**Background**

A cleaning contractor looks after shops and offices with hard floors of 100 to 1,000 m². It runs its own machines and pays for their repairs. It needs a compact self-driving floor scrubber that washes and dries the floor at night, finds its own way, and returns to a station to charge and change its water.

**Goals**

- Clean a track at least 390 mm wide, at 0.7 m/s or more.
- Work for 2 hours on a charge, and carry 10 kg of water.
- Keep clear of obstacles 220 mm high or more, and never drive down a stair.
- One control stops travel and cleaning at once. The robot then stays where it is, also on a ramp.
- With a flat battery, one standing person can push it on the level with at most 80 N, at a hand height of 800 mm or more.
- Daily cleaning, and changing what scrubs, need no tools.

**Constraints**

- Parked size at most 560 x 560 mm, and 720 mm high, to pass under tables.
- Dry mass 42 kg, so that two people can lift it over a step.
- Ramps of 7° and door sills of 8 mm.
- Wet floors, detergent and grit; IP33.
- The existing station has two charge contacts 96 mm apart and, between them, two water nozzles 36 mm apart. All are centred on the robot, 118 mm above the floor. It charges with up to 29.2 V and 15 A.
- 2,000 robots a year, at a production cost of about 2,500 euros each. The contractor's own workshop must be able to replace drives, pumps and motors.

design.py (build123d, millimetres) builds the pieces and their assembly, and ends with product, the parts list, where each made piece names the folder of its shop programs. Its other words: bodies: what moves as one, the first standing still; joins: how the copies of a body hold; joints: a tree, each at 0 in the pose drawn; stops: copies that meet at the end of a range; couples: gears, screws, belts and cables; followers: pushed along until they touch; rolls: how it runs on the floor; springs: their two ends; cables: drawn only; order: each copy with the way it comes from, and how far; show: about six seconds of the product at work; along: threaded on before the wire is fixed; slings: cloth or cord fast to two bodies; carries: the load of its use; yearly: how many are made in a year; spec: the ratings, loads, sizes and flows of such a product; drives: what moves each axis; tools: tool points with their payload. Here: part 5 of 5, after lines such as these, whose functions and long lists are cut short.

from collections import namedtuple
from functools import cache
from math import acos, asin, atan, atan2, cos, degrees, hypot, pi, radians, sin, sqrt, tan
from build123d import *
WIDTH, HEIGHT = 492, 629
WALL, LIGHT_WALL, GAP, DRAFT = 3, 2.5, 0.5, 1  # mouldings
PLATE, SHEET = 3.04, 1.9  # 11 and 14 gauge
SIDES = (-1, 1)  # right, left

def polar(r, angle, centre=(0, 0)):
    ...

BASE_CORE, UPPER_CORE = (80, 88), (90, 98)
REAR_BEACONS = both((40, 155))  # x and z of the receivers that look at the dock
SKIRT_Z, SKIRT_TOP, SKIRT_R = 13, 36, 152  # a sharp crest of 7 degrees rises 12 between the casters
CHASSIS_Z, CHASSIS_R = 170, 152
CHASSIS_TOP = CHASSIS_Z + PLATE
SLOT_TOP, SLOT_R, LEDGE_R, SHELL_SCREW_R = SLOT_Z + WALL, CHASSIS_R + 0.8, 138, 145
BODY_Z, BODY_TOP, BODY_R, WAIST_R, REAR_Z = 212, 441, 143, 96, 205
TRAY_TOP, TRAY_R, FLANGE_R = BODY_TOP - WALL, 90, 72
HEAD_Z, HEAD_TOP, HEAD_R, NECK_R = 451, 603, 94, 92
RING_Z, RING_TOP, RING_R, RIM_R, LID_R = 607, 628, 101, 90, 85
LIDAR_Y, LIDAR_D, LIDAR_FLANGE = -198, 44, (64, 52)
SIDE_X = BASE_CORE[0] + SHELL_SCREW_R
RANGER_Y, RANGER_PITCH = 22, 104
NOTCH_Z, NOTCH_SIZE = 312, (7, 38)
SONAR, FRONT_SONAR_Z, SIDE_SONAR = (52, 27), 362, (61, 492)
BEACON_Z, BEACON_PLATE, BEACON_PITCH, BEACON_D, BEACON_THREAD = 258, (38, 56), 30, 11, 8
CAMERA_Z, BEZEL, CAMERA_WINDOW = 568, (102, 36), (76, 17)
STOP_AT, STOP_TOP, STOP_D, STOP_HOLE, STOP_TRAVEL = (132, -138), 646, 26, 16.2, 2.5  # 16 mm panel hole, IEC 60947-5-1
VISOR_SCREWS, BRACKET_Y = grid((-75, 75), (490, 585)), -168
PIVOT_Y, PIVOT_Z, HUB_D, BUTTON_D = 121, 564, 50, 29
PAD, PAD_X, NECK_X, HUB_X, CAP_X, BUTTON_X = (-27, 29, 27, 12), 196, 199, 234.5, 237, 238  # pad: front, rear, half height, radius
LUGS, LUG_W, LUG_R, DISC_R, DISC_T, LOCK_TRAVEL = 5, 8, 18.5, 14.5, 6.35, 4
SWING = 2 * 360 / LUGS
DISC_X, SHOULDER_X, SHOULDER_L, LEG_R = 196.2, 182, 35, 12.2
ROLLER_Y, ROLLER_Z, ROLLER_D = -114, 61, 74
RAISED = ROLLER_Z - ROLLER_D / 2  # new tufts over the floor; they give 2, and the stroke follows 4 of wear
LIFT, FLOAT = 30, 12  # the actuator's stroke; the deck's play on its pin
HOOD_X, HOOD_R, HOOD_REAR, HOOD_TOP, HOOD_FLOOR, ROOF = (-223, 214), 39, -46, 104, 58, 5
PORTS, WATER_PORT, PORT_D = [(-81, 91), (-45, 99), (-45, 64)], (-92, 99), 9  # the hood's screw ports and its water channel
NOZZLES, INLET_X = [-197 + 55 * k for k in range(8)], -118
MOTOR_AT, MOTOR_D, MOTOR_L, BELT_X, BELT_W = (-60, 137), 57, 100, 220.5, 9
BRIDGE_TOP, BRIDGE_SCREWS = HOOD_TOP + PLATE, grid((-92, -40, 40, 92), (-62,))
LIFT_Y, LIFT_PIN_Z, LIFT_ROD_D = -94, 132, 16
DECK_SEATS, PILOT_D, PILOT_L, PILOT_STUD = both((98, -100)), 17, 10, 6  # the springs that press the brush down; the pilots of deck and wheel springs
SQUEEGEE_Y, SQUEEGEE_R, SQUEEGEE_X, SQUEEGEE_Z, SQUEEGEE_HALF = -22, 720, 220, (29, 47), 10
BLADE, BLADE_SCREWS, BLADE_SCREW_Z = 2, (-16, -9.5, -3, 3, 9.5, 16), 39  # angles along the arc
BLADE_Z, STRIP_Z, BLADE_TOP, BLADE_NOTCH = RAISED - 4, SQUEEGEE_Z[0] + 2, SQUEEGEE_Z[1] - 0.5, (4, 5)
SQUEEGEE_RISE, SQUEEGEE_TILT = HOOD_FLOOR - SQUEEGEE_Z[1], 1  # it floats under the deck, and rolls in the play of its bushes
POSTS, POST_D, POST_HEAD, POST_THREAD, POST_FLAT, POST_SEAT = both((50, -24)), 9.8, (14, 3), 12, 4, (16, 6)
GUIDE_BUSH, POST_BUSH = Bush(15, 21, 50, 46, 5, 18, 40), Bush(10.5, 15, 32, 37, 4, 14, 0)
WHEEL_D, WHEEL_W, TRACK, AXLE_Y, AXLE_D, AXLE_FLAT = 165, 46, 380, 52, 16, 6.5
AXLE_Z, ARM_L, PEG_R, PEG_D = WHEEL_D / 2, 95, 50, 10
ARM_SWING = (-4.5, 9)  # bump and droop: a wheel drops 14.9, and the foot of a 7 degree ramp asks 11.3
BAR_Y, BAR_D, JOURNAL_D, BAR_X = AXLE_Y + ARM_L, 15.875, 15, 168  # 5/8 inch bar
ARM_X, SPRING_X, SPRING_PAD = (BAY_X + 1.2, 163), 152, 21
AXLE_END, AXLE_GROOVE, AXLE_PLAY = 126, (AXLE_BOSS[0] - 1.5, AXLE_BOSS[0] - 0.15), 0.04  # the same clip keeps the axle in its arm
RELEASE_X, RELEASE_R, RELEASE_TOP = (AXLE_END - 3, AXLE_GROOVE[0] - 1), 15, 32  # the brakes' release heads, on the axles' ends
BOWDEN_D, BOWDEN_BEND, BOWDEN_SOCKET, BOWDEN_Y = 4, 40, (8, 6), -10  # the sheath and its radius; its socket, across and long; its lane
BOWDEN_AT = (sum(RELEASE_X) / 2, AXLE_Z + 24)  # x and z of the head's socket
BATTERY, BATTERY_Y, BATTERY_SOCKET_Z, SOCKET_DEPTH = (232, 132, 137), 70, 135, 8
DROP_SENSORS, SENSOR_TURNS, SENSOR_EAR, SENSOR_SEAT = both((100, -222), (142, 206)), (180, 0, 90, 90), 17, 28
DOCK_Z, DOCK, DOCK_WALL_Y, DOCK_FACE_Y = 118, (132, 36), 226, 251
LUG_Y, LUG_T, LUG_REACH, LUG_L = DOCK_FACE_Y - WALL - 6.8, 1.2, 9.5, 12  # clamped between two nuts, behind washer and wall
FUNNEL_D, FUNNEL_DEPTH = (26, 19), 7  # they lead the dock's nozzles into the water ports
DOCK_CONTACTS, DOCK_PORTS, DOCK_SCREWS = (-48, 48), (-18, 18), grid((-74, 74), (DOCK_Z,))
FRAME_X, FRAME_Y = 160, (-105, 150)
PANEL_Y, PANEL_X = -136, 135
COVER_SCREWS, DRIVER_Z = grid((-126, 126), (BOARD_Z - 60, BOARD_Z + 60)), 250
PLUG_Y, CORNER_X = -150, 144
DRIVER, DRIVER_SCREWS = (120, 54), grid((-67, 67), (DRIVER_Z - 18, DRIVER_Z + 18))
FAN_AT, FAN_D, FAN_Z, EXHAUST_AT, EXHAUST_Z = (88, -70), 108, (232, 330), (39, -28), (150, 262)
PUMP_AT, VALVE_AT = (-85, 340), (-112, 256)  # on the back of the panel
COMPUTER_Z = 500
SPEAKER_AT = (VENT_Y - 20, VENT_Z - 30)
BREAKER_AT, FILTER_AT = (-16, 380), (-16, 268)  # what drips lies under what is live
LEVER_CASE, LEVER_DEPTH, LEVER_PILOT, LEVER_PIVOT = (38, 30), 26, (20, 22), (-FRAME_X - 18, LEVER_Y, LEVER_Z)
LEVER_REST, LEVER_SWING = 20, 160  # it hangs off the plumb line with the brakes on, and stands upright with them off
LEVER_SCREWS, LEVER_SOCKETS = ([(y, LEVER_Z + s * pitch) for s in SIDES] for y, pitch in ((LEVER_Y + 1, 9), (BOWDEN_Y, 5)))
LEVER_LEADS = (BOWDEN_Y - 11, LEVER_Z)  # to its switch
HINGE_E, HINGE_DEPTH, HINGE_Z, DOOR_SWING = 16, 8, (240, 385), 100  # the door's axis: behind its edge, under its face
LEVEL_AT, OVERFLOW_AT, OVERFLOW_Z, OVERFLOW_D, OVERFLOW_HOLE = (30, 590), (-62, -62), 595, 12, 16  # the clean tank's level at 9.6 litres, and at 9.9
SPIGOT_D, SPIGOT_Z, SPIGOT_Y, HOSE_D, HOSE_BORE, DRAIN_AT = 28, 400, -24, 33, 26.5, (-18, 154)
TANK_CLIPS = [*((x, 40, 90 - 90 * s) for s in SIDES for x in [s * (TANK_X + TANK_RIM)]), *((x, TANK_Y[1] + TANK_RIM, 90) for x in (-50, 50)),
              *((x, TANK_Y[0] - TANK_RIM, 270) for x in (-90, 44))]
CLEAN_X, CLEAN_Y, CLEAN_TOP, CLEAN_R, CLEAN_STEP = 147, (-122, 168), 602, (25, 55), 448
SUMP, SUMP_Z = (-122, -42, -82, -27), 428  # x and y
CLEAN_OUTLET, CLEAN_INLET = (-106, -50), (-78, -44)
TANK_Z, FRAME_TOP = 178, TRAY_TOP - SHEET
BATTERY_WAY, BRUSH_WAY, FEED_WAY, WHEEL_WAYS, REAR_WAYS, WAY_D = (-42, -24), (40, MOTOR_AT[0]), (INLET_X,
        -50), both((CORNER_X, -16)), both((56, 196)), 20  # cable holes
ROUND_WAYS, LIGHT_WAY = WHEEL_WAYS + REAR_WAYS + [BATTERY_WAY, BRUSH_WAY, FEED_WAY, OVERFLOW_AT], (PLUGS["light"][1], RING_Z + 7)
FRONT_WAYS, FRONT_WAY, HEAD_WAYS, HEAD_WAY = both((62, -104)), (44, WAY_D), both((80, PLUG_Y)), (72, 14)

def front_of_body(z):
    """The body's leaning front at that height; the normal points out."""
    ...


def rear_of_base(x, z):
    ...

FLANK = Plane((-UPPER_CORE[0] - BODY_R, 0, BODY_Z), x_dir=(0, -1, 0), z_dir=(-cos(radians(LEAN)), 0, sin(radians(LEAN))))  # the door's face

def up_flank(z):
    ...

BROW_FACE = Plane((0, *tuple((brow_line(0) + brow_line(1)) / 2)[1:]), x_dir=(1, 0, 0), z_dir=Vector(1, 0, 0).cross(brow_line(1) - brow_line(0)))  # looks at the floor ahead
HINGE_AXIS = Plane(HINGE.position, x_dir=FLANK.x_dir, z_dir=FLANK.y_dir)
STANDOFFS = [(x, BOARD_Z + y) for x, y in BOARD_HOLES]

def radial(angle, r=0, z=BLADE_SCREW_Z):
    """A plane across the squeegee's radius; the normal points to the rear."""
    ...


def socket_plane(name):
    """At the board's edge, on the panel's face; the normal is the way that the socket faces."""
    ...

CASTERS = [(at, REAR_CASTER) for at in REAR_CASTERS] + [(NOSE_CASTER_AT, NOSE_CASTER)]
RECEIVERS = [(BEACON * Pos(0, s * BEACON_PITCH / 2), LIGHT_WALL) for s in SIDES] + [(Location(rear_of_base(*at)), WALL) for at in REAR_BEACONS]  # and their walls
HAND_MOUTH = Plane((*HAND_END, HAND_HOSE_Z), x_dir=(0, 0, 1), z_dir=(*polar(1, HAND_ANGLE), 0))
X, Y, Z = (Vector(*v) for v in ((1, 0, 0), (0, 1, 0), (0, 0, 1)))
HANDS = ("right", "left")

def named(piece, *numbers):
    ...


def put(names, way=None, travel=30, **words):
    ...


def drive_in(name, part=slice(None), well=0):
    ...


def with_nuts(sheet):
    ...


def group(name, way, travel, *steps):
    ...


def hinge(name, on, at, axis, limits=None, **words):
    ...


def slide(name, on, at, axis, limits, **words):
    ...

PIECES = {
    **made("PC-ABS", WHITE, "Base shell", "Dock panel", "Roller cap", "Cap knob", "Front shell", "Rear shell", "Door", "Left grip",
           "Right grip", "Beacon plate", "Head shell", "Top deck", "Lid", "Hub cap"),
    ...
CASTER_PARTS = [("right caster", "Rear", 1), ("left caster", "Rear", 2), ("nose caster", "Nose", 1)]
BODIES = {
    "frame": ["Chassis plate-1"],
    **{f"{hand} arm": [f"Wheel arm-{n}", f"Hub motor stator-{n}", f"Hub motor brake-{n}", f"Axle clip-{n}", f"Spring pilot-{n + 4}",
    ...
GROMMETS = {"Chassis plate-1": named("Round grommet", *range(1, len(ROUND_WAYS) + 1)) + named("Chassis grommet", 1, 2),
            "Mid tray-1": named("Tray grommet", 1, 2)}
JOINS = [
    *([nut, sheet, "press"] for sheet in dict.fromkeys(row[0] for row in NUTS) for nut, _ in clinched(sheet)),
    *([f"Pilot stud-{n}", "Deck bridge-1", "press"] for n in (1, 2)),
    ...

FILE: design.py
JOINTS = [
    *(hinge(f"{hand} arm", "frame", (s * SPRING_X, BAR_Y, AXLE_Z), X, list(ARM_SWING)) for s, hand in zip(SIDES, HANDS)),
    *(hinge(f"{hand} wheel", f"{hand} arm", (s * TRACK / 2, AXLE_Y, AXLE_Z), X) for s, hand in zip(SIDES, HANDS)),
    *(hinge(name, "frame", (*at, size[2] - 4), Z) for (name, _, _), (at, size) in zip(CASTER_PARTS, CASTERS)),
    *(hinge(f"{name} wheel", name, (at[0], at[1] + size[1], size[0] / 2), X) for (name, _, _), (at, size) in zip(CASTER_PARTS, CASTERS)),
    slide("lift", "frame", (0, LIFT_Y, CHASSIS_Z), Z, [-LIFT, 0]),
    # Once the tufts touch, the deck floats on them: its weight and its springs press the brush with 60 N
    slide("deck", "lift", (0, LIFT_Y, LIFT_PIN_Z), Z, [0, FLOAT], after={"lift": -RAISED}),
    # Its own springs and weight press the squeegee with 17 N, and the suction adds to it, whatever the wear of tufts and blades
    {**slide("squeegee", "deck", (0, POSTS[0][1], BRIDGE_TOP + (POST_BUSH.flange - POST_BUSH.length) / 2), Z,
             {"slide": [0, SQUEEGEE_RISE], "turn": [-SQUEEGEE_TILT, SQUEEGEE_TILT]}, after={"squeegee.slide": RAISED - BLADE_Z}),
     "type": "turn-slide", "about": list(Y)},
    hinge("roller", "deck", (HOOD_X[1] - 8, ROLLER_Y, ROLLER_Z), X),
    hinge("brush rotor", "deck", (HOOD_X[1], *MOTOR_AT), X),
    hinge("lidar", "frame", (0, LIDAR_Y, CHASSIS_TOP + 9), Z),
    # A hand holds the door open, the magnet holds it shut
    hinge("door", "frame", HINGE_AXIS.offset(up_flank(NOTCH_Z)).origin, HINGE_AXIS.z_dir, [0, DOOR_SWING], holds_by="hand"),
    # The right disc and hub lock the handle too
    hinge("handle", "frame", (0, PIVOT_Y, PIVOT_Z), -X, [0, SWING], after={f"{hand} button": LOCK_TRAVEL for hand in HANDS},
          holds_by=["Lock disc-2", "Hub-2"]),
    *(slide(f"{hand} button", "handle", (s * HUB_X, PIVOT_Y, PIVOT_Z), X * -s, [0, LOCK_TRAVEL]) for s, hand in zip(SIDES, HANDS)),
    *(slide(f"{hand} lock", "frame", (s * DISC_X, PIVOT_Y, PIVOT_Z), X * -s, [0, LOCK_TRAVEL]) for s, hand in zip(SIDES, HANDS)),
    slide("stop button", "frame", (*STOP_AT, HEIGHT), -Z, [0, STOP_TRAVEL], holds_by=["Stop button body-1", "Stop button head-1"]),
    # Thrown up past centre, it holds both wheel brakes off without current; the door shuts over it at either end
    hinge("release lever", "frame", LEVER_PIVOT, Y, [0, LEVER_SWING], after={"door": DOOR_SWING}, holds_by=["Release lever body-1", "Release lever-1"]),
]


def wheel_steps(n, s):
    one = slice(n - 1, n)
    return [*group(f"{HANDS[n - 1]} wheel unit", X * s, 70, put(f"Wheel arm-{n}"), put(f"Arm bush-{n}", X * -s, 15),
                   put(f"Arm bush-{n + 2}", X * s, 15),
                   put([f"Hub motor {part}-{n}" for part in ("stator", "brake", "wheel")], X * s, 45), put(f"Axle clip-{n}", Y, 25),
                   put(f"{HANDS[n - 1].title()} release head-1", X * -s, 15), *drive_in("release heads", one),
                   put(f"Spring pilot-{n + 4}", Z, 15), *drive_in("axles", one), put(f"Wheel spring-{n}", Z, 20)),
            put(f"Bar clip-{n}", Z * -s, 25)]


def caster_steps(where, n, nut):
    return [put([f"{where} caster {part}-{n}" for part in ("stem", "fork", "wheel")], -Z, 20), put(f"Caster nut-{nut}", Z, 15)]


def hub_steps(n, s):
    out = X * s
    return [put(f"{HANDS[n - 1].title()} hub base-1", out, 45), *drive_in("hub bases", slice(3 * n - 3, 3 * n)),
            put(f"Lock spring-{n}", out, 25), put(f"Lock disc-{n}", out, 15),
            put(f"Hub-{n}", out, 15), put(f"Hub bush-{n}", out, 35), put(f"Shoulder screw-{n}", out, 70),
            put(f"Lock button-{n}", out, 40), put(f"Hub cap-{n}", out, 10)]


FRONT_OUT, REAR_OUT = front_of_body(BEACON_Z).z_dir, rear_of_base(*REAR_BEACONS[0]).z_dir
ORDER = [
    # Chassis and base covers
    *with_nuts("Chassis plate-1"), put(named("Spring pilot", 1, 2, 3, 4), -Z, 15), *drive_in("spring pilots"), put("Battery pad-1", -Z, 10),
    put(GROMMETS["Chassis plate-1"], Z, 8),
    *group("rear unit", -Z, 120, *with_nuts("Rear bracket-1"), *caster_steps("Rear", 1, 1), *caster_steps("Rear", 2, 2), put("Drain valve-1", Z, 80),
           *drive_in("drain valve"), put("Drain hose-1", Z, 15), put("Drain clip-1", Z, 40),
           *group("dock", Y, 40, put("Dock block-1"), put(named("Charge contact", 1, 2), Y, 25),
                  *(put(named(name, 1, 2), -Y, 25) for name in ("Contact washer", "Backing nut", "Cable lug", "Contact nut")),
                  put(named("Dock port", 1, 2), Y, 40), put(named("Port nut", 1, 2), -Y, 25)), *drive_in("dock")),
    *drive_in("rear bracket"), put(named("Guide bush", 1, 2), Z, 60), *drive_in("guides"),
    put(["Lift actuator body-1", "Lift actuator rod-1"], Z, 60), *drive_in("lift"),
    put(["Lidar base-1", "Lidar head-1"], Z, 35), *drive_in("lidar"), put("Base shell-1", Z, 280),
    *group("rear panel", Y, 60, put("Dock panel-1"), put(named("Beacon receiver", 3, 4), REAR_OUT, 20), put(named("Beacon nut", 3, 4), -REAR_OUT, 15)),
    put("Slot deck-1", Z, 140), *drive_in("slot deck"), put(named("Side ranger", 1, 2), Z, 40), *drive_in("rangers"),
    put("Body floor-1", Z, 100), *drive_in("body floor"),
    # Equipment panel and recovery tank; the bay under them is still open, so hand and pliers reach both drain hoses from below
    *group("panel unit", Z, 140, *with_nuts("Panel-1"), put(named("Standoff", *range(1, len(STANDOFFS) + 1)), Y, 15),
           put(["Fan-1", "Pump-1", "Water valve-1"], Y, 20), *drive_in("fan, pump and valve"),
           *group("exhaust", -Z, 25, put("Exhaust hose-1"), put("Hose clip-5", Z, 20)),
           put("Wheel driver-1", -Y, 10), *drive_in("wheel driver"), put("Control board-1", -Y, 10), *drive_in("board"),
           put("Board cover-1", -Y, 45), *drive_in("board cover")),
    *drive_in("panel"),
    *group("recovery unit", Z, 290, put("Recovery tank-1"),
           *({"put": [name], "path": [[0, 20, 0], [0, 0, 100]]} for name in ("Float sleeve-1", "Float valve-1", "Inlet tube-1")),
           *group("tank cover", Z, 50, put("Tank lid-1"), put("Tank gasket-1", -Z, 50)),
           *(put(f"Tank clip-{n}", (*polar(1, a), 0), 15) for n, (_, _, a) in enumerate(TANK_CLIPS, 1))),
    put("Hand hose-1", in_place="threaded"), put("Fan hose-1", in_place="threaded"),
    put(["Drain clip-2", "Hand hose clip-1", *named("Hose clip", 3, 4)], in_place="opened"), put("Hose plug-1", HAND_MOUTH.z_dir, 20),
    # Brush deck, nose caster, drive unit and battery go in from below, and come out that way with the shells left on
    *group("deck unit", -Z, 260, put("Hood-1"), *drive_in("water channel"), *drive_in("idler studs"), put("Hood barb-1", Z, 10),
           *group("bridge unit", Z, 25, put("Deck bridge-1"), put(named("Pilot stud", 1, 2), -Z, 25), put(named("Spring pilot", 7, 8), Z, 20),
                  put(named("Pilot nut", 1, 2), Z, 10), put(named("Post bush", 1, 2), Z, 40), *drive_in("post bushes"),
                  put(named("Guide rod", 1, 2), Z, 20), put(named("Guide nut", 1, 2), -Z, 15)),
           *drive_in("bridge"), put(named("Squeegee post", 1, 2), Z, 70), put(named("Deck spring", 1, 2), Z, 20),
           *group("drive end", X, 115, put("Drive plate-1"),
                  *group("spindle unit", -X, 35, put("Bearing housing-1"), put("Lip seal-1", -X, 10), put("Spindle-1", -X, 60),
                         put(["Bearing inner ring-2", "Bearing outer ring-2"], X, 45),
                         put(["Bearing inner ring-1", "Bearing outer ring-1"], X, 40), put("Bearing clip-1", -Z, 30), put("Dog pin-1", Y, 35)),
                  *drive_in("housing"), put(["Brush motor stator-1", "Brush motor rotor-1"], -X, 25), *drive_in("brush motor")),
           *drive_in("drive plate"), put("Motor pulley-1", X, 15), put("Roller pulley-1", X, 25), *drive_in("pulley"),
           put("Belt-1", in_place="wound"), put("Belt guard-1", X, 25), *drive_in("belt guard")),
    {"put": ["Lift pin-1"], "path": [[0, -90, 0], [0, 0, -180]]}, put("Lift clip-1", -X, 20),
    {"group": "nose unit", "steps": [*with_nuts("Nose bracket-1"), *caster_steps("Nose", 1, 3)]},
    {"put": ["@nose unit"], "path": [[0, 0, -45], [0, -15, 0], [0, 0, -135]]}, *drive_in("nose bracket"),  # its heels pass ahead of the hood
    *group("drive unit", -Z, 180, *with_nuts("Right wheel bracket-1"), put("Pivot bar-1", X, 60),
           *group("left bearer", X, 60, *with_nuts("Left wheel bracket-1")), *wheel_steps(1, -1), *wheel_steps(2, 1)),
    *drive_in("wheel brackets", well=160),
    # The suction hose is clipped on before the battery closes the bay; later it stretches down with the squeegee
    put(named("Squeegee spring", 1, 2), -Z, 110),
    *group("squeegee unit", -Z, 80, put("Squeegee holder-1"), put("Front blade-1", -Y, 10), put("Rear blade-1", Y, 10), put("Front strip-1", -Y, 10),
           put("Rear strip-1", Y, 10), *drive_in("blades"),
           *(put(f"Blade nut-{n}", -radial(angle).z_dir, 10) for n, angle in enumerate(BLADE_SCREWS, 1))),
    *drive_in("squeegee"), put(["Suction hose-1", "Suction cuff-1"], in_place="threaded"), put(named("Hose clip", 1, 2), in_place="opened"),
    *group("battery unit", -Z, 170, *with_nuts("Battery shelf-1"), put("Battery-1", Z, 30)), *drive_in("shelf"),
    *group("nose underside", -Z, 70, put("Nose skirt-1"), put(named("Drop sensor", 1, 2), Z, 30), *drive_in("drop sensors", slice(0, 2))),
    *drive_in("nose skirt"),
    *group("rear underside", -Z, 70, put("Rear skirt-1"), put(named("Drop sensor", 3, 4), Z, 30), *drive_in("drop sensors", slice(2, 4))),
    *drive_in("rear skirt"),
    # What wears or fills up goes through the arch, without a tool
    put("Pickup lip-1", -X, 470), put("Roller-1", -X, 470), put("Hopper-1", -X, 470),
    *group("idler end", -X, 50, put("Idler plate-1"), put("Cap stud-1", X, 25), put("Idler axle-1", X, 10), *drive_in("idler axle"),
           put(["Bearing inner ring-3", "Bearing outer ring-3"], X, 20), put("Bearing clip-2", -Z, 25)),
    put(named("Thumb nut", 1, 2), -X, 25), put("Roller cap-1", -X, 40), *group("knob", -X, 25, put("Cap knob-1"), put("Knob insert-1", X, 10)),
    # Upper frame
    *group("left side", Z, 280, *with_nuts("Left frame-1")),
    *group("right side", Z, 280, *with_nuts("Right frame-1"), *group("striker", -X, 10, *with_nuts("Door striker-1")), *drive_in("striker")),
    *({"put": named("Front foot strap", n) + named("Rear foot strap", n), "path": [[0, 0, 60], [s * 110, 0, 0]]}
      for n, s in enumerate(SIDES, 1)),  # in under the striker, then down
    *drive_in("frames"), put(["Breaker-1", "Water filter-1"], -X, 45), *drive_in("breaker and filter"),
    put(["Release lever body-1", "Release lever-1"], -X, 60), *drive_in("release lever"),
    *group("door unit", -X, 60, put("Door-1"), put("Magnet-9", -FLANK.z_dir, 10), *group("hinge", -FLANK.z_dir, 20, *with_nuts("Hinge bracket-1")),
           put("Door pin-1", -HINGE_AXIS.z_dir, 12), put("Door pin-2", HINGE_AXIS.z_dir, 12)),
    *drive_in("door"), *group("tray unit", Z, 200, *with_nuts("Mid tray-1")), *drive_in("mid tray"), put(GROMMETS["Mid tray-1"], Z, 8),
    # Rear shell and head
    put("Rear shell-1", Y, 240), put("Right grip-1", -X, 50), put("Left grip-1", X, 50), *drive_in("grips"),
    put("Neck band-1", Z, 200), *drive_in("band"), put("Head shell-1", Z, 200), *drive_in("neck", slice(4, None)),
    put("Sonar-2", X, 20), put("Sonar-3", -X, 20), put("Sonar-4", -Y, 12),
    *(step for n, (s, hand) in enumerate(zip(SIDES, HANDS), 1) for step in
      group(f"{hand} cheek unit", Z, 180, *with_nuts(f"{hand.title()} cheek-1"), put(f"Speaker-{n}", X * s, 10),
            *drive_in("speakers", slice(2 * n - 2, 2 * n)))),
    *drive_in("cheeks"), put("Level sensor-1", -X, 10), *group("camera post", Z, 180, *with_nuts("Camera bracket-1")), *drive_in("camera bracket"),
    put("Camera-1", -Y, 20), *drive_in("camera"),
    *group("visor unit", -Y, 230, put("Visor-1"), put("Camera bezel-1", Y, 15)), *drive_in("visor"), put("Computer-1", Y, 20), *drive_in("computer"),
    *hub_steps(1, -1), *hub_steps(2, 1),
    *group("clean unit", Z, 220, put("Clean tank-1"), put(named("Tank barb", 1, 2), -Z, 10), put("Standpipe-1", -Z, 175)),
    # The front shell comes off by four screws under the top deck, and bares board, driver, fan and pump
    *group("front unit", -Y, 280, put("Front shell-1"), put("Depth camera-1", Y, 40), put("Sonar-1", Y, 20), put("Beacon plate-1", Y, 20),
           put(named("Beacon receiver", 1, 2), FRONT_OUT, 20),
           put(named("Beacon nut", 1, 2), -FRONT_OUT, 15)),
    *drive_in("neck", slice(0, 4), well=160),
    # Top and handle
    *group("top unit", Z, 45, put("Top deck-1"), put("Light strip-1", in_place="wound"), put("Light ring-1", Z, 30), put("Screen-1", Z, 20),
           put(["Stop button body-1", "Stop button head-1"], Z, 45),
           put("Stop button nut-1", -Z, 35), put(named("Magnet", 1, 2, 3, 4), Z, 15), put(["Fill seal-1", "Rinse seal-1"], Z, 30)),
    *drive_in("top deck"), put("Debris basket-1", Z, 300), put(["Fill cap-1", "Rinse plug-1"], Z, 30),
    *group("lid unit", Z, 30, put("Lid-1"), put(named("Magnet", 5, 6, 7, 8), -Z, 10)),
    put("Handle-1", -Y, 360), *drive_in("handle"), put("Handle sleeve-1", in_place="threaded"),
]


# ---------------------------------------------------------------- cables and water tubes

def route(d, finish, *corners, ends_on="frame", moving=1, bend=None):
    """A cable along straight runs, with bends of 3.3 diameters or of the given radius; its last points may lie on a moving body."""
    points = [Vector(*c) for c in corners]
    ways = [(b - a).normalized() for a, b in zip(points, points[1:])]
    through = [(points[0], ways[0])]
    for p, a, b in zip(points[1:], ways, ways[1:]):
        reach = (bend or 3.3 * d) * tan(radians(a.get_angle(b)) / 2)
        through += [(p - a * reach, a), (p + b * reach, b)]
    through = [now for now, then in zip(through, through[1:] + [(points[-1],)]) if (then[0] - now[0]).length > 1.5] + [(points[-1], ways[-1])]
    bodies = ["frame"] * (len(through) - moving) + [ends_on] * moving
    return {"d": d, "finish": finish, "through": [[body, [round(v, 1) for v in p], [round(v, 3) for v in way]]
                                                  for body, (p, way) in zip(bodies, through)]}


def leads(count, *corners):
    """Single wires side by side."""
    points, wires = [Vector(*c) for c in corners], []
    first, last = ((b - a).normalized() for a, b in (points[:2], points[-2:]))
    for k, colour in enumerate(("red", "black", "yellow", "blue")[:count]):
        shift = Vector(1, 1, 1) * (k - (count - 1) / 2)
        wires.append(route(1.4, f"{colour} plastic", points[0] + shift - first * shift.dot(first), *(p + shift for p in points[1:-1]),
                           points[-1] + shift - last * shift.dot(last)))
    return wires


def socket(name, shift=0):
    plane = socket_plane(name)
    return tuple(plane.from_local_coords((shift, PANEL_Y - PLUG_Y, -4)))


def off_side(name, x):
    """From a socket at a side of the board out to a lane that runs to the rear."""
    return socket(name), (x, PLUG_Y, socket(name)[2])


def off_end(name, z, shift=0):
    return socket(name, shift), (socket(name, shift)[0], PLUG_Y, z)


def level(name):
    return socket(name)[2]


POWER, SIGNAL, WATER = "black rubber", "#55595e plastic", "#bfe3f2 plastic"
LOW_Z, UNDER_Z, MOTOR_LEAD = BODY_Z + 8, CHASSIS_Z - 10, (PLUG_Y - 9, DRIVER_Z - 18)
BATTERY_ENDS, BREAKER_X, FILTER_X = [BATTERY_Y + s * (BATTERY[1] / 2 - SOCKET_DEPTH) for s in SIDES], -FRAME_X + 34, -FRAME_X + 12
BEACON_BACKS = [[tuple((place * Pos(0, 0, -depth)).position) for depth in (30, 14)] for place, _ in RECEIVERS]
DEPTH_END = BROW_FACE.from_local_coords((-45, 0, -14))


def bowden(s, hand):
    """From the release lever, through the wheel's grommet, to that wheel's release head."""
    (y, z), (head_x, head_z), x = LEVER_SOCKETS[s > 0], BOWDEN_AT, s * CORNER_X
    down = [(x, y, z)] if s > 0 else [(-84, y, z), (x, y, CHASSIS_TOP + 20)]
    return route(BOWDEN_D, POWER, (-FRAME_X + 2 * SHEET + BOWDEN_SOCKET[1], y, z), *down, (x, y, UNDER_Z), (s * head_x, y, head_z),
                 (s * head_x, AXLE_Y - RELEASE_R - BOWDEN_SOCKET[1], head_z), ends_on=f"{hand} arm", bend=BOWDEN_BEND)


def interlock_lead(shift, *start):
    """From the stop circuit, over the panel's edge, to the release lever's switch."""
    x, top, (y, z) = socket("stop", shift)[0], FRAME_TOP - 6, (LEVER_LEADS[0], LEVER_LEADS[1] + shift)
    lane_x, lane_y, lane_z = -122 + shift, PANEL_Y + 10, top - 16 + shift
    return route(1.4, "blue plastic", *start, (x, PLUG_Y, top), (x, lane_y, top), (x, lane_y, lane_z), (lane_x, lane_y, lane_z),
                 (lane_x, -40, lane_z), (lane_x, -40, z), (lane_x, y, z), (-FRAME_X + 2 * SHEET, y, z))


def side_cables(s, hand):
    m = lambda *points: [(s * x, y, z) for x, y, z in points]
    (nose_x, nose_y), (rear_x, rear_y), top = DROP_SENSORS[1], DROP_SENSORS[3], SKIRT_Z + LIGHT_WALL + 16
    inner, middle, outer = (abs(socket(f"{hand} drops", k * s)[0]) for k in (-4, 0, 4))
    way_y, wheel_y, brake_z, dock_z = FRONT_WAYS[1][1], WHEEL_WAYS[1][1], level(f"{hand} brake"), UNDER_Z - 10
    to_axle = lambda x, at: m((x, wheel_y, UNDER_Z), (at, wheel_y, AXLE_Z + 45), (at, wheel_y, AXLE_Z), (at, AXLE_Y - AXLE_D / 2, AXLE_Z))
    return [
        route(7, POWER, *m((DRIVER[0] / 2, *MOTOR_LEAD), (CORNER_X, *MOTOR_LEAD), (CORNER_X, wheel_y, MOTOR_LEAD[1])),
              *to_axle(CORNER_X, AXLE_END + 8.5), ends_on=f"{hand} arm"),
        route(3, POWER, *off_side(f"{hand} brake", s * CORNER_X), *m((CORNER_X, -112, brake_z), (136, -36, brake_z), (136, -36, 222),
              (CORNER_X - 6, wheel_y, 196)), *to_axle(CORNER_X - 6, AXLE_END + 2.5), ends_on=f"{hand} arm"),
        route(3, SIGNAL, *off_end(f"{hand} ranger", LOW_Z + 1), *m((185, -110, LOW_Z + 1), (185, -5, LOW_Z + 1), (198, RANGER_Y, LOW_Z + 8),
                                                                   (SIDE_X - 5, RANGER_Y, LOW_Z + 8), (SIDE_X - 5, RANGER_Y, SLOT_TOP + 23))),
        route(3, SIGNAL, *off_end(f"{hand} drops", LOW_Z, 4 * s), *m((outer, way_y, LOW_Z), (outer, way_y, UNDER_Z), (nose_x, -150, UNDER_Z),
                                                                     (nose_x, nose_y, UNDER_Z), (nose_x, nose_y, top))),
        route(3, SIGNAL, *off_end(f"{hand} drops", LOW_Z), *m((middle, way_y, LOW_Z), (middle, way_y, UNDER_Z), (103, -62, UNDER_Z),
              (103, -20, UNDER_Z), (126, -2, UNDER_Z - 4), (126, 125, UNDER_Z - 4), (rear_x, 150, UNDER_Z - 4), (rear_x, rear_y, UNDER_Z - 4),
              (rear_x, rear_y, top))),
        *leads(3, *off_end(f"{hand} drops", LOW_Z, -4 * s), *m((inner, way_y, LOW_Z), (inner, way_y, dock_z), (103, -58, dock_z),
              (103, -20, dock_z), (126, -2, dock_z), (126, 176, dock_z), (110, 214, REAR_BEACONS[1][1])), *BEACON_BACKS[2 + (s > 0)]),
        route(3, SIGNAL, *off_end(f"{hand} sonar", HEAD_Z + 16),
              *m((174, -108, HEAD_Z + 16), (174, 0, SIDE_SONAR[1]), (174, SIDE_SONAR[0] - 23, SIDE_SONAR[1]))),
        *leads(2, *m((44, -140, COMPUTER_Z + 18), (110, -140, COMPUTER_Z + 18), (168, -108, SPEAKER_AT[1]),
                     (168, SPEAKER_AT[0] - 20, SPEAKER_AT[1]))),
        route(5, POWER, *m(*((DOCK_CONTACTS[1], y, DOCK_Z - LUG_REACH) for y in (LUG_Y - LUG_L, BATTERY_ENDS[1])))),
    ]


# Rails
#   25.6 V, 15 A in service and 35 A with every load at its rating: battery, 40 A breaker, 2 x 6 mm2 to the board's XT60 socket.
#     Peaks of a few seconds pass breaker and fuses; the controller limits the wheel driver so that the sum stays under 40 A.
#   29.2 V, 15 A for charging: from the two dock contacts, by lugs between two nuts, into the battery's fused charge port.
#   25.6 V for the drives: behind two 40 A relays in series. Each coil runs through its own contact of the stop button (stop cable).
#     The first closes on a precharge resistor, the second once the rail is up; the controller reads the rail behind each, and so finds a welded one.
#   12 V, 3 A: converter on the board; computer, screen, light strip.
#   5 V, 2 A: converter on the board; lidar and sensors.
#   3.3 V, 0.2 A: controller, CAN and inertial sensor.
# Loads, each with its driver and its cable
#   Hub motors with their encoders: wheel driver (wheels socket, 25 A fuse; CAN by the bus socket), one 7 mm cable each through the axle.
#   Wheel brakes: a low-side switch (brake sockets, 1.5 A fuse), fed through the stop button; one 3 mm cable each through the axle.
#     Springs apply them whenever stop button, breaker or battery cut the current: 8 N m each, where a 7 degree ramp asks 2.8.
#     The controller frees them to drive. For pushing with no current, the release lever behind the door lifts both armatures, each by a Bowden
#     cable, a release head and a pull rod in the axle. Its switch lies in series with the first relay's stop contact (blue leads), and opens
#     before the brakes let go: the drives stay dead until the lever is down again.
#   Brush motor, 6.4 A: its own driver (brush socket with two contacts each way, 15 A fuse, speed and tacho).
#   Fan, 10 A: its own driver (fan socket with two contacts each way, 15 A fuse, speed and tacho). It runs up when the float shuts the full tank.
#   Lift actuator and drain valve: H bridges on the board (lift and drain sockets). The lift is held to 150 N, of which the deck's weight and springs
#     leave about 60 N at a finger under the arch; a shunt tells the controller of it, and the deck goes down again.
#   Pump and water valve: low-side switches (pump and valve sockets, 1 A fuse).
#   Lidar, sonars, rangers, drop sensors and beacon receivers: controller inputs, by the sockets of their names. Light strip: light socket.
#     The front receivers find the dock; the rear pair (drops sockets) and the rear sonar guide the robot in backward, at 0.1 m/s.
#     The depth camera looks for stair edges 0.5 m ahead; without its view the robot keeps to 0.3 m/s, and stops within the drop sensors' 37 mm.
#   Computer: 12 V and CAN by the computer socket. It feeds screen, cameras, speakers and the level sensor, which ends the filling at the dock.
# Plugs, cable ties, and the service loops of battery, drive unit, skirts, front shell and top deck are left out
CABLES = [
    route(8, POWER, (BATTERY_WAY[0], BATTERY_ENDS[0], BATTERY_SOCKET_Z), (*BATTERY_WAY, BATTERY_SOCKET_Z), (*BATTERY_WAY, 300),
          (-88, *BREAKER_AT), (BREAKER_X, *BREAKER_AT)),
    route(8, POWER, *off_side("battery", -CORNER_X - 2), (-CORNER_X - 2, BREAKER_AT[0], level("battery")),
          (-CORNER_X - 2, BREAKER_AT[0], BREAKER_AT[1] - 18)),
    *(route(d, finish, *off_end(name, DRIVER_Z + DRIVER[1] / 2)) for name, d, finish in (("wheels", 7, POWER), ("bus", 4, SIGNAL))),
    route(6, POWER, *off_side("brush", 152), (152, BRUSH_WAY[1], level("brush")), (152, BRUSH_WAY[1], 200), (*BRUSH_WAY, 200), (*BRUSH_WAY, 144),
          (BRUSH_WAY[0], -158, 130), (80, -158, 126), (80, MOTOR_AT[0], MOTOR_AT[1]), (HOOD_X[1] - MOTOR_L, *MOTOR_AT),
          ends_on="deck", moving=7),
    route(6, POWER, *off_side("fan", CORNER_X), (CORNER_X, -104, level("fan")), (FAN_AT[0] + 38, FAN_AT[1] + 8, level("fan")),
          (FAN_AT[0] + 38, FAN_AT[1] + 8, FAN_Z[1] - 9)),
    route(4, POWER, *off_side("lift", CORNER_X), (CORNER_X, -118, level("lift")), (30, -118, level("lift")),
          (0, LIFT_Y, level("lift")), (0, LIFT_Y, 300)),
    *leads(4, *off_side("lidar", CORNER_X), (CORNER_X, -122, level("lidar")), (-48, -122, level("lidar")), (-48, -104, 280),
           (-48, -104, UNDER_Z), (0, -140, UNDER_Z), (0, LIDAR_Y + 25, UNDER_Z)),
    route(3, POWER, *off_side("pump", -CORNER_X), (-CORNER_X, PANEL_Y + 24, level("pump")), (PUMP_AT[0], PANEL_Y + 24, level("pump") + 2),
          (PUMP_AT[0], PANEL_Y + 24, PUMP_AT[1] + 44)),
    route(3, POWER, *off_side("valve", -CORNER_X), (-CORNER_X, PANEL_Y + 14, level("valve")), (VALVE_AT[0], PANEL_Y + 14, level("valve")),
          (VALVE_AT[0], PANEL_Y + 14, VALVE_AT[1] + 19)),
    route(3, POWER, *off_side("drain", -153), (-153, -65, level("drain")), (-153, -65, 200), (-153, 150, 200), (-108, REAR_WAYS[0][1], 200),
          (*REAR_WAYS[0], 200), (*REAR_WAYS[0], 150), (DRAIN_AT[0], 186, 150),
          (DRAIN_AT[0], 186, DOCK_Z + 14)),
    route(3, SIGNAL, *off_end("front sonar", 283), (socket("front sonar")[0], -200, 283), (socket("front sonar")[0], -200, FRONT_SONAR_Z - 12)),
    route(3, SIGNAL, *off_end("rear sonar", HEAD_Z + 7), (-75, -127, HEAD_Z + 7), (-152, -127, HEAD_Z + 7), (-152, 150, HEAD_Z + 7),
          (-120, 176, 470), (-45, 185, SIDE_SONAR[1]), (-23, 185, SIDE_SONAR[1])),
    *leads(3, *off_end("beacons", 283, -2), (16, -184, 283), *BEACON_BACKS[1]),
    *leads(3, *off_end("beacons", 283, 2), (20, -180, 283), (12, -182, 238), *BEACON_BACKS[0]),
    route(5, POWER, *off_end("computer", COMPUTER_Z - 18), (-44, PLUG_Y, COMPUTER_Z - 18)),
    *leads(3, *off_end("stop", 562), (*STOP_AT, 562), (*STOP_AT, HEIGHT - WALL - 34)),
    interlock_lead(-3, socket("stop", -3)),
    interlock_lead(-6, (STOP_AT[0] + 3, STOP_AT[1], HEIGHT - WALL - 34), (STOP_AT[0] + 3, STOP_AT[1], 556), off_end("stop", 556, -6)[1]),
    *(bowden(s, hand) for s, hand in zip(SIDES, HANDS)),
    *leads(3, *off_end("light", LIGHT_WAY[1]), (LIGHT_WAY[0], -UPPER_CORE[1] - RIM_R - 0.3, LIGHT_WAY[1])),
    route(4, SIGNAL, (0, BRACKET_Y, CAMERA_Z), (0, -146, CAMERA_Z), (0, -146, COMPUTER_Z + 38)),
    route(5, SIGNAL, (-25, PLUG_Y, HEIGHT - WALL - 11), (-25, PLUG_Y, COMPUTER_Z + 38)),
    route(3, SIGNAL, (152.5, LEVEL_AT[0] - 15, LEVEL_AT[1]), (152.5, -127, LEVEL_AT[1]), (25, -127, LEVEL_AT[1]),
          (25, -146, 566), (25, -146, COMPUTER_Z + 38)),
    route(3.5, SIGNAL, DEPTH_END, (-108, -184, DEPTH_END.Z), (-108, -184, 428), (-108, PLUG_Y, 428),
          (-108, PLUG_Y, COMPUTER_Z), (-44, PLUG_Y, COMPUTER_Z)),
    *(cable for s, hand in zip(SIDES, HANDS) for cable in side_cables(s, hand)),
    # Clean water: tank, tap and filter, pump, valve, hood; dock to clean tank; standpipe to the floor. Dirty water: recovery tank, drain valve, dock.
    route(6, WATER, (*CLEAN_OUTLET, SUMP_Z - 13), (*CLEAN_OUTLET, FILTER_AT[1] + 17), (-122, FILTER_AT[0], FILTER_AT[1] + 17),
          (FILTER_X, FILTER_AT[0], FILTER_AT[1] + 17)),
    route(6, WATER, (FILTER_X, FILTER_AT[0], FILTER_AT[1] - 17), (-90, FILTER_AT[0], FILTER_AT[1] - 17), (-90, -56, PUMP_AT[1] - 14),
          (-90, PANEL_Y + 42, PUMP_AT[1] - 14)),
    route(6, WATER, (PUMP_AT[0], -104, PUMP_AT[1] - 26), (PUMP_AT[0], -104, 301), (VALVE_AT[0], PANEL_Y + 44, 281),
          (VALVE_AT[0], PANEL_Y + 44, VALVE_AT[1] + 12)),
    route(6, WATER, (VALVE_AT[0], PANEL_Y + 44, VALVE_AT[1] - 12), (VALVE_AT[0], PANEL_Y + 44, 232), (*FEED_WAY, 202), (*FEED_WAY, 148),
          (-168, FEED_WAY[1], 148), (-168, WATER_PORT[0], 140), (INLET_X, WATER_PORT[0], 140),
          (INLET_X, WATER_PORT[0], HOOD_TOP + 13), ends_on="deck", moving=4),
    route(6, WATER, (DOCK_PORTS[1], DOCK_FACE_Y - FUNNEL_DEPTH - 26, DOCK_Z), (DOCK_PORTS[1], REAR_WAYS[1][1], DOCK_Z), (*REAR_WAYS[1], 145), (*REAR_WAYS[1], 200),
          (108, REAR_WAYS[1][1], 200), (152, 150, 200), (152, 8, 200), (152, 8, 262),
          (152, -14, 320), (152, -14, 360), (-30, -14, 360), (*CLEAN_INLET, 360), (*CLEAN_INLET, SUMP_Z - 13)),
    route(OVERFLOW_D, WATER, (*OVERFLOW_AT, SUMP_Z - 13), (*OVERFLOW_AT, BRIDGE_TOP + 22)),
    route(10, POWER, (DOCK_PORTS[0], 204, DOCK_Z), (DOCK_PORTS[0], DOCK_FACE_Y - FUNNEL_DEPTH - 26, DOCK_Z)),
]

product = {
    "name": "Compact self-driving floor scrubber",
    "yearly": 2000,
    "pieces": PIECES,
    "bodies": BODIES,
    "joins": JOINS,
    "joints": JOINTS,
    "stops": [
        *({"joint": f"{hand} arm", "at": angle, "between": [f"Wheel arm-{n}", f"{hand.title()} wheel bracket-1"]}
          for n, hand in enumerate(HANDS, 1) for angle in ARM_SWING),
        {"joint": "squeegee.slide", "at": 0, "between": ["Squeegee post-1", "Post bush-1"]},
        {"joint": "squeegee.slide", "at": SQUEEGEE_RISE, "between": ["Squeegee holder-1", "Hood-1"]},
        *({"joint": "deck", "at": rise, "between": ["Deck bridge-1", "Lift pin-1"]} for rise in (0, FLOAT)),
        *({"joint": "handle", "at": angle, "between": ["Hub-2", "Left hub base-1"]} for angle in (0, SWING)),
        {"joint": "door", "at": 0, "between": ["Magnet-9", "Door striker-1"]},
        {"joint": "door", "at": DOOR_SWING, "between": ["Door-1", "Hinge bracket-1"]},
        *({"joint": "release lever", "at": angle, "between": ["Release lever-1", "Release lever body-1"]} for angle in (0, LEVER_SWING)),
    ],
    "couples": [{"follows": "brush rotor", "drive": "roller", "between": ["Motor pulley-1", "Roller pulley-1"], "belt": "Belt-1"}],
    "followers": [{"joint": f"{hand} lock", "between": [f"Lock disc-{n}", f"Lock button-{n}"], "toward": -1} for n, hand in enumerate(HANDS, 1)],
    "springs": [
        *({"copy": f"Wheel spring-{n}", "from": [f"{hand} arm", [s * SPRING_X, AXLE_Y, AXLE_Z + SPRING_PAD]],
           "to": ["frame", [s * SPRING_X, AXLE_Y, CHASSIS_Z - PLATE]]} for n, (s, hand) in enumerate(zip(SIDES, HANDS), 1)),
        *({"copy": f"Deck spring-{n}", "from": ["deck", [*at, BRIDGE_TOP]], "to": ["frame", [*at, CHASSIS_Z]]} for n, at in enumerate(DECK_SEATS, 1)),
        *({"copy": f"Squeegee spring-{n}", "from": ["squeegee", [*at, SQUEEGEE_Z[1]]], "to": ["deck", [*at, HOOD_TOP]]} for n, at in enumerate(POSTS, 1)),
        *({"copy": f"Lock spring-{n}", "from": ["frame", [s * SHOULDER_X, PIVOT_Y, PIVOT_Z]], "to": [f"{hand} lock", [s * DISC_X, PIVOT_Y, PIVOT_Z]]}
          for n, (s, hand) in enumerate(zip(SIDES, HANDS), 1)),
    ],

    "slings": [["Suction hose-1", "frame", "squeegee"]],  # a stretch hose: it follows the squeegee and never stops it
    "rolls": {"along": [0, -1, 0], "wheels": [*([f"{hand} wheel", f"Hub motor wheel-{n}"] for n, hand in enumerate(HANDS, 1)),
                                              *([f"{name} wheel", f"{where} caster wheel-{n}"] for name, where, n in CASTER_PARTS)]},
    "drives": [
        *({"joint": f"{hand} wheel", "by": [f"Hub motor stator-{n}", f"Hub motor wheel-{n}"], "rated": 6.5, "peak": 12, "speed": 558, "brake": True}
          for n, hand in enumerate(HANDS, 1)),
        {"joint": "roller", "by": ["Brush motor stator-1", "Brush motor rotor-1"], "rated": 1.2, "peak": 3.5, "speed": 6000},
        # The actuator's rating as sold; the board holds it to 150 N
        {"joint": "lift", "by": ["Lift actuator body-1", "Lift actuator rod-1"], "rated": 200, "peak": 300, "speed": 10, "brake": True},
        {"joint": "lidar", "by": ["Lidar base-1", "Lidar head-1"], "rated": 0.005, "peak": 0.01, "speed": 3600},
    ],
    "tools": [{"on": "Mid tray-1", "at": [0, sum(CLEAN_Y) / 2, (TRAY_TOP + LEVEL_AT[1]) / 2], "payload_kg": 10}],
    "cables": CABLES,
    "order": ORDER,
    "carries": [{"on": ["Mid tray-1"], "newtons": 100}],  # 10 litres of clean water
    "show": [
        {"light": True, "move": {"lift": -LIFT, "deck": LIFT - RAISED, "squeegee.slide": RAISED - BLADE_Z, "lidar": 720}, "seconds": 1},
        {"move": {"roll": 450, "roller": 1800, "lidar": 2880}, "seconds": 3, "steady": True},
        {"move": {"lift": 0, "deck": 0, "squeegee.slide": 0, "right button": LOCK_TRAVEL, "left button": LOCK_TRAVEL}, "seconds": 0.7},
        {"move": {"handle": SWING}, "seconds": 1.3},
        {"move": {"right button": 0, "left button": 0, "door": 80}, "seconds": 0.8},
    ],
    "spec": {
        "size": [503, 503, HEIGHT], "grams": 42000, "volts": 25.6, "watts": 350, "ip": 33, "run_hours": 2,
        "flows": [{"of": "air", "bar": 0.2, "in": [0, SQUEEGEE_Y, SQUEEGEE_Z[1] + 10], "out": [*FAN_AT, FAN_Z[1] + 10], "bore": 12}],
    },
}
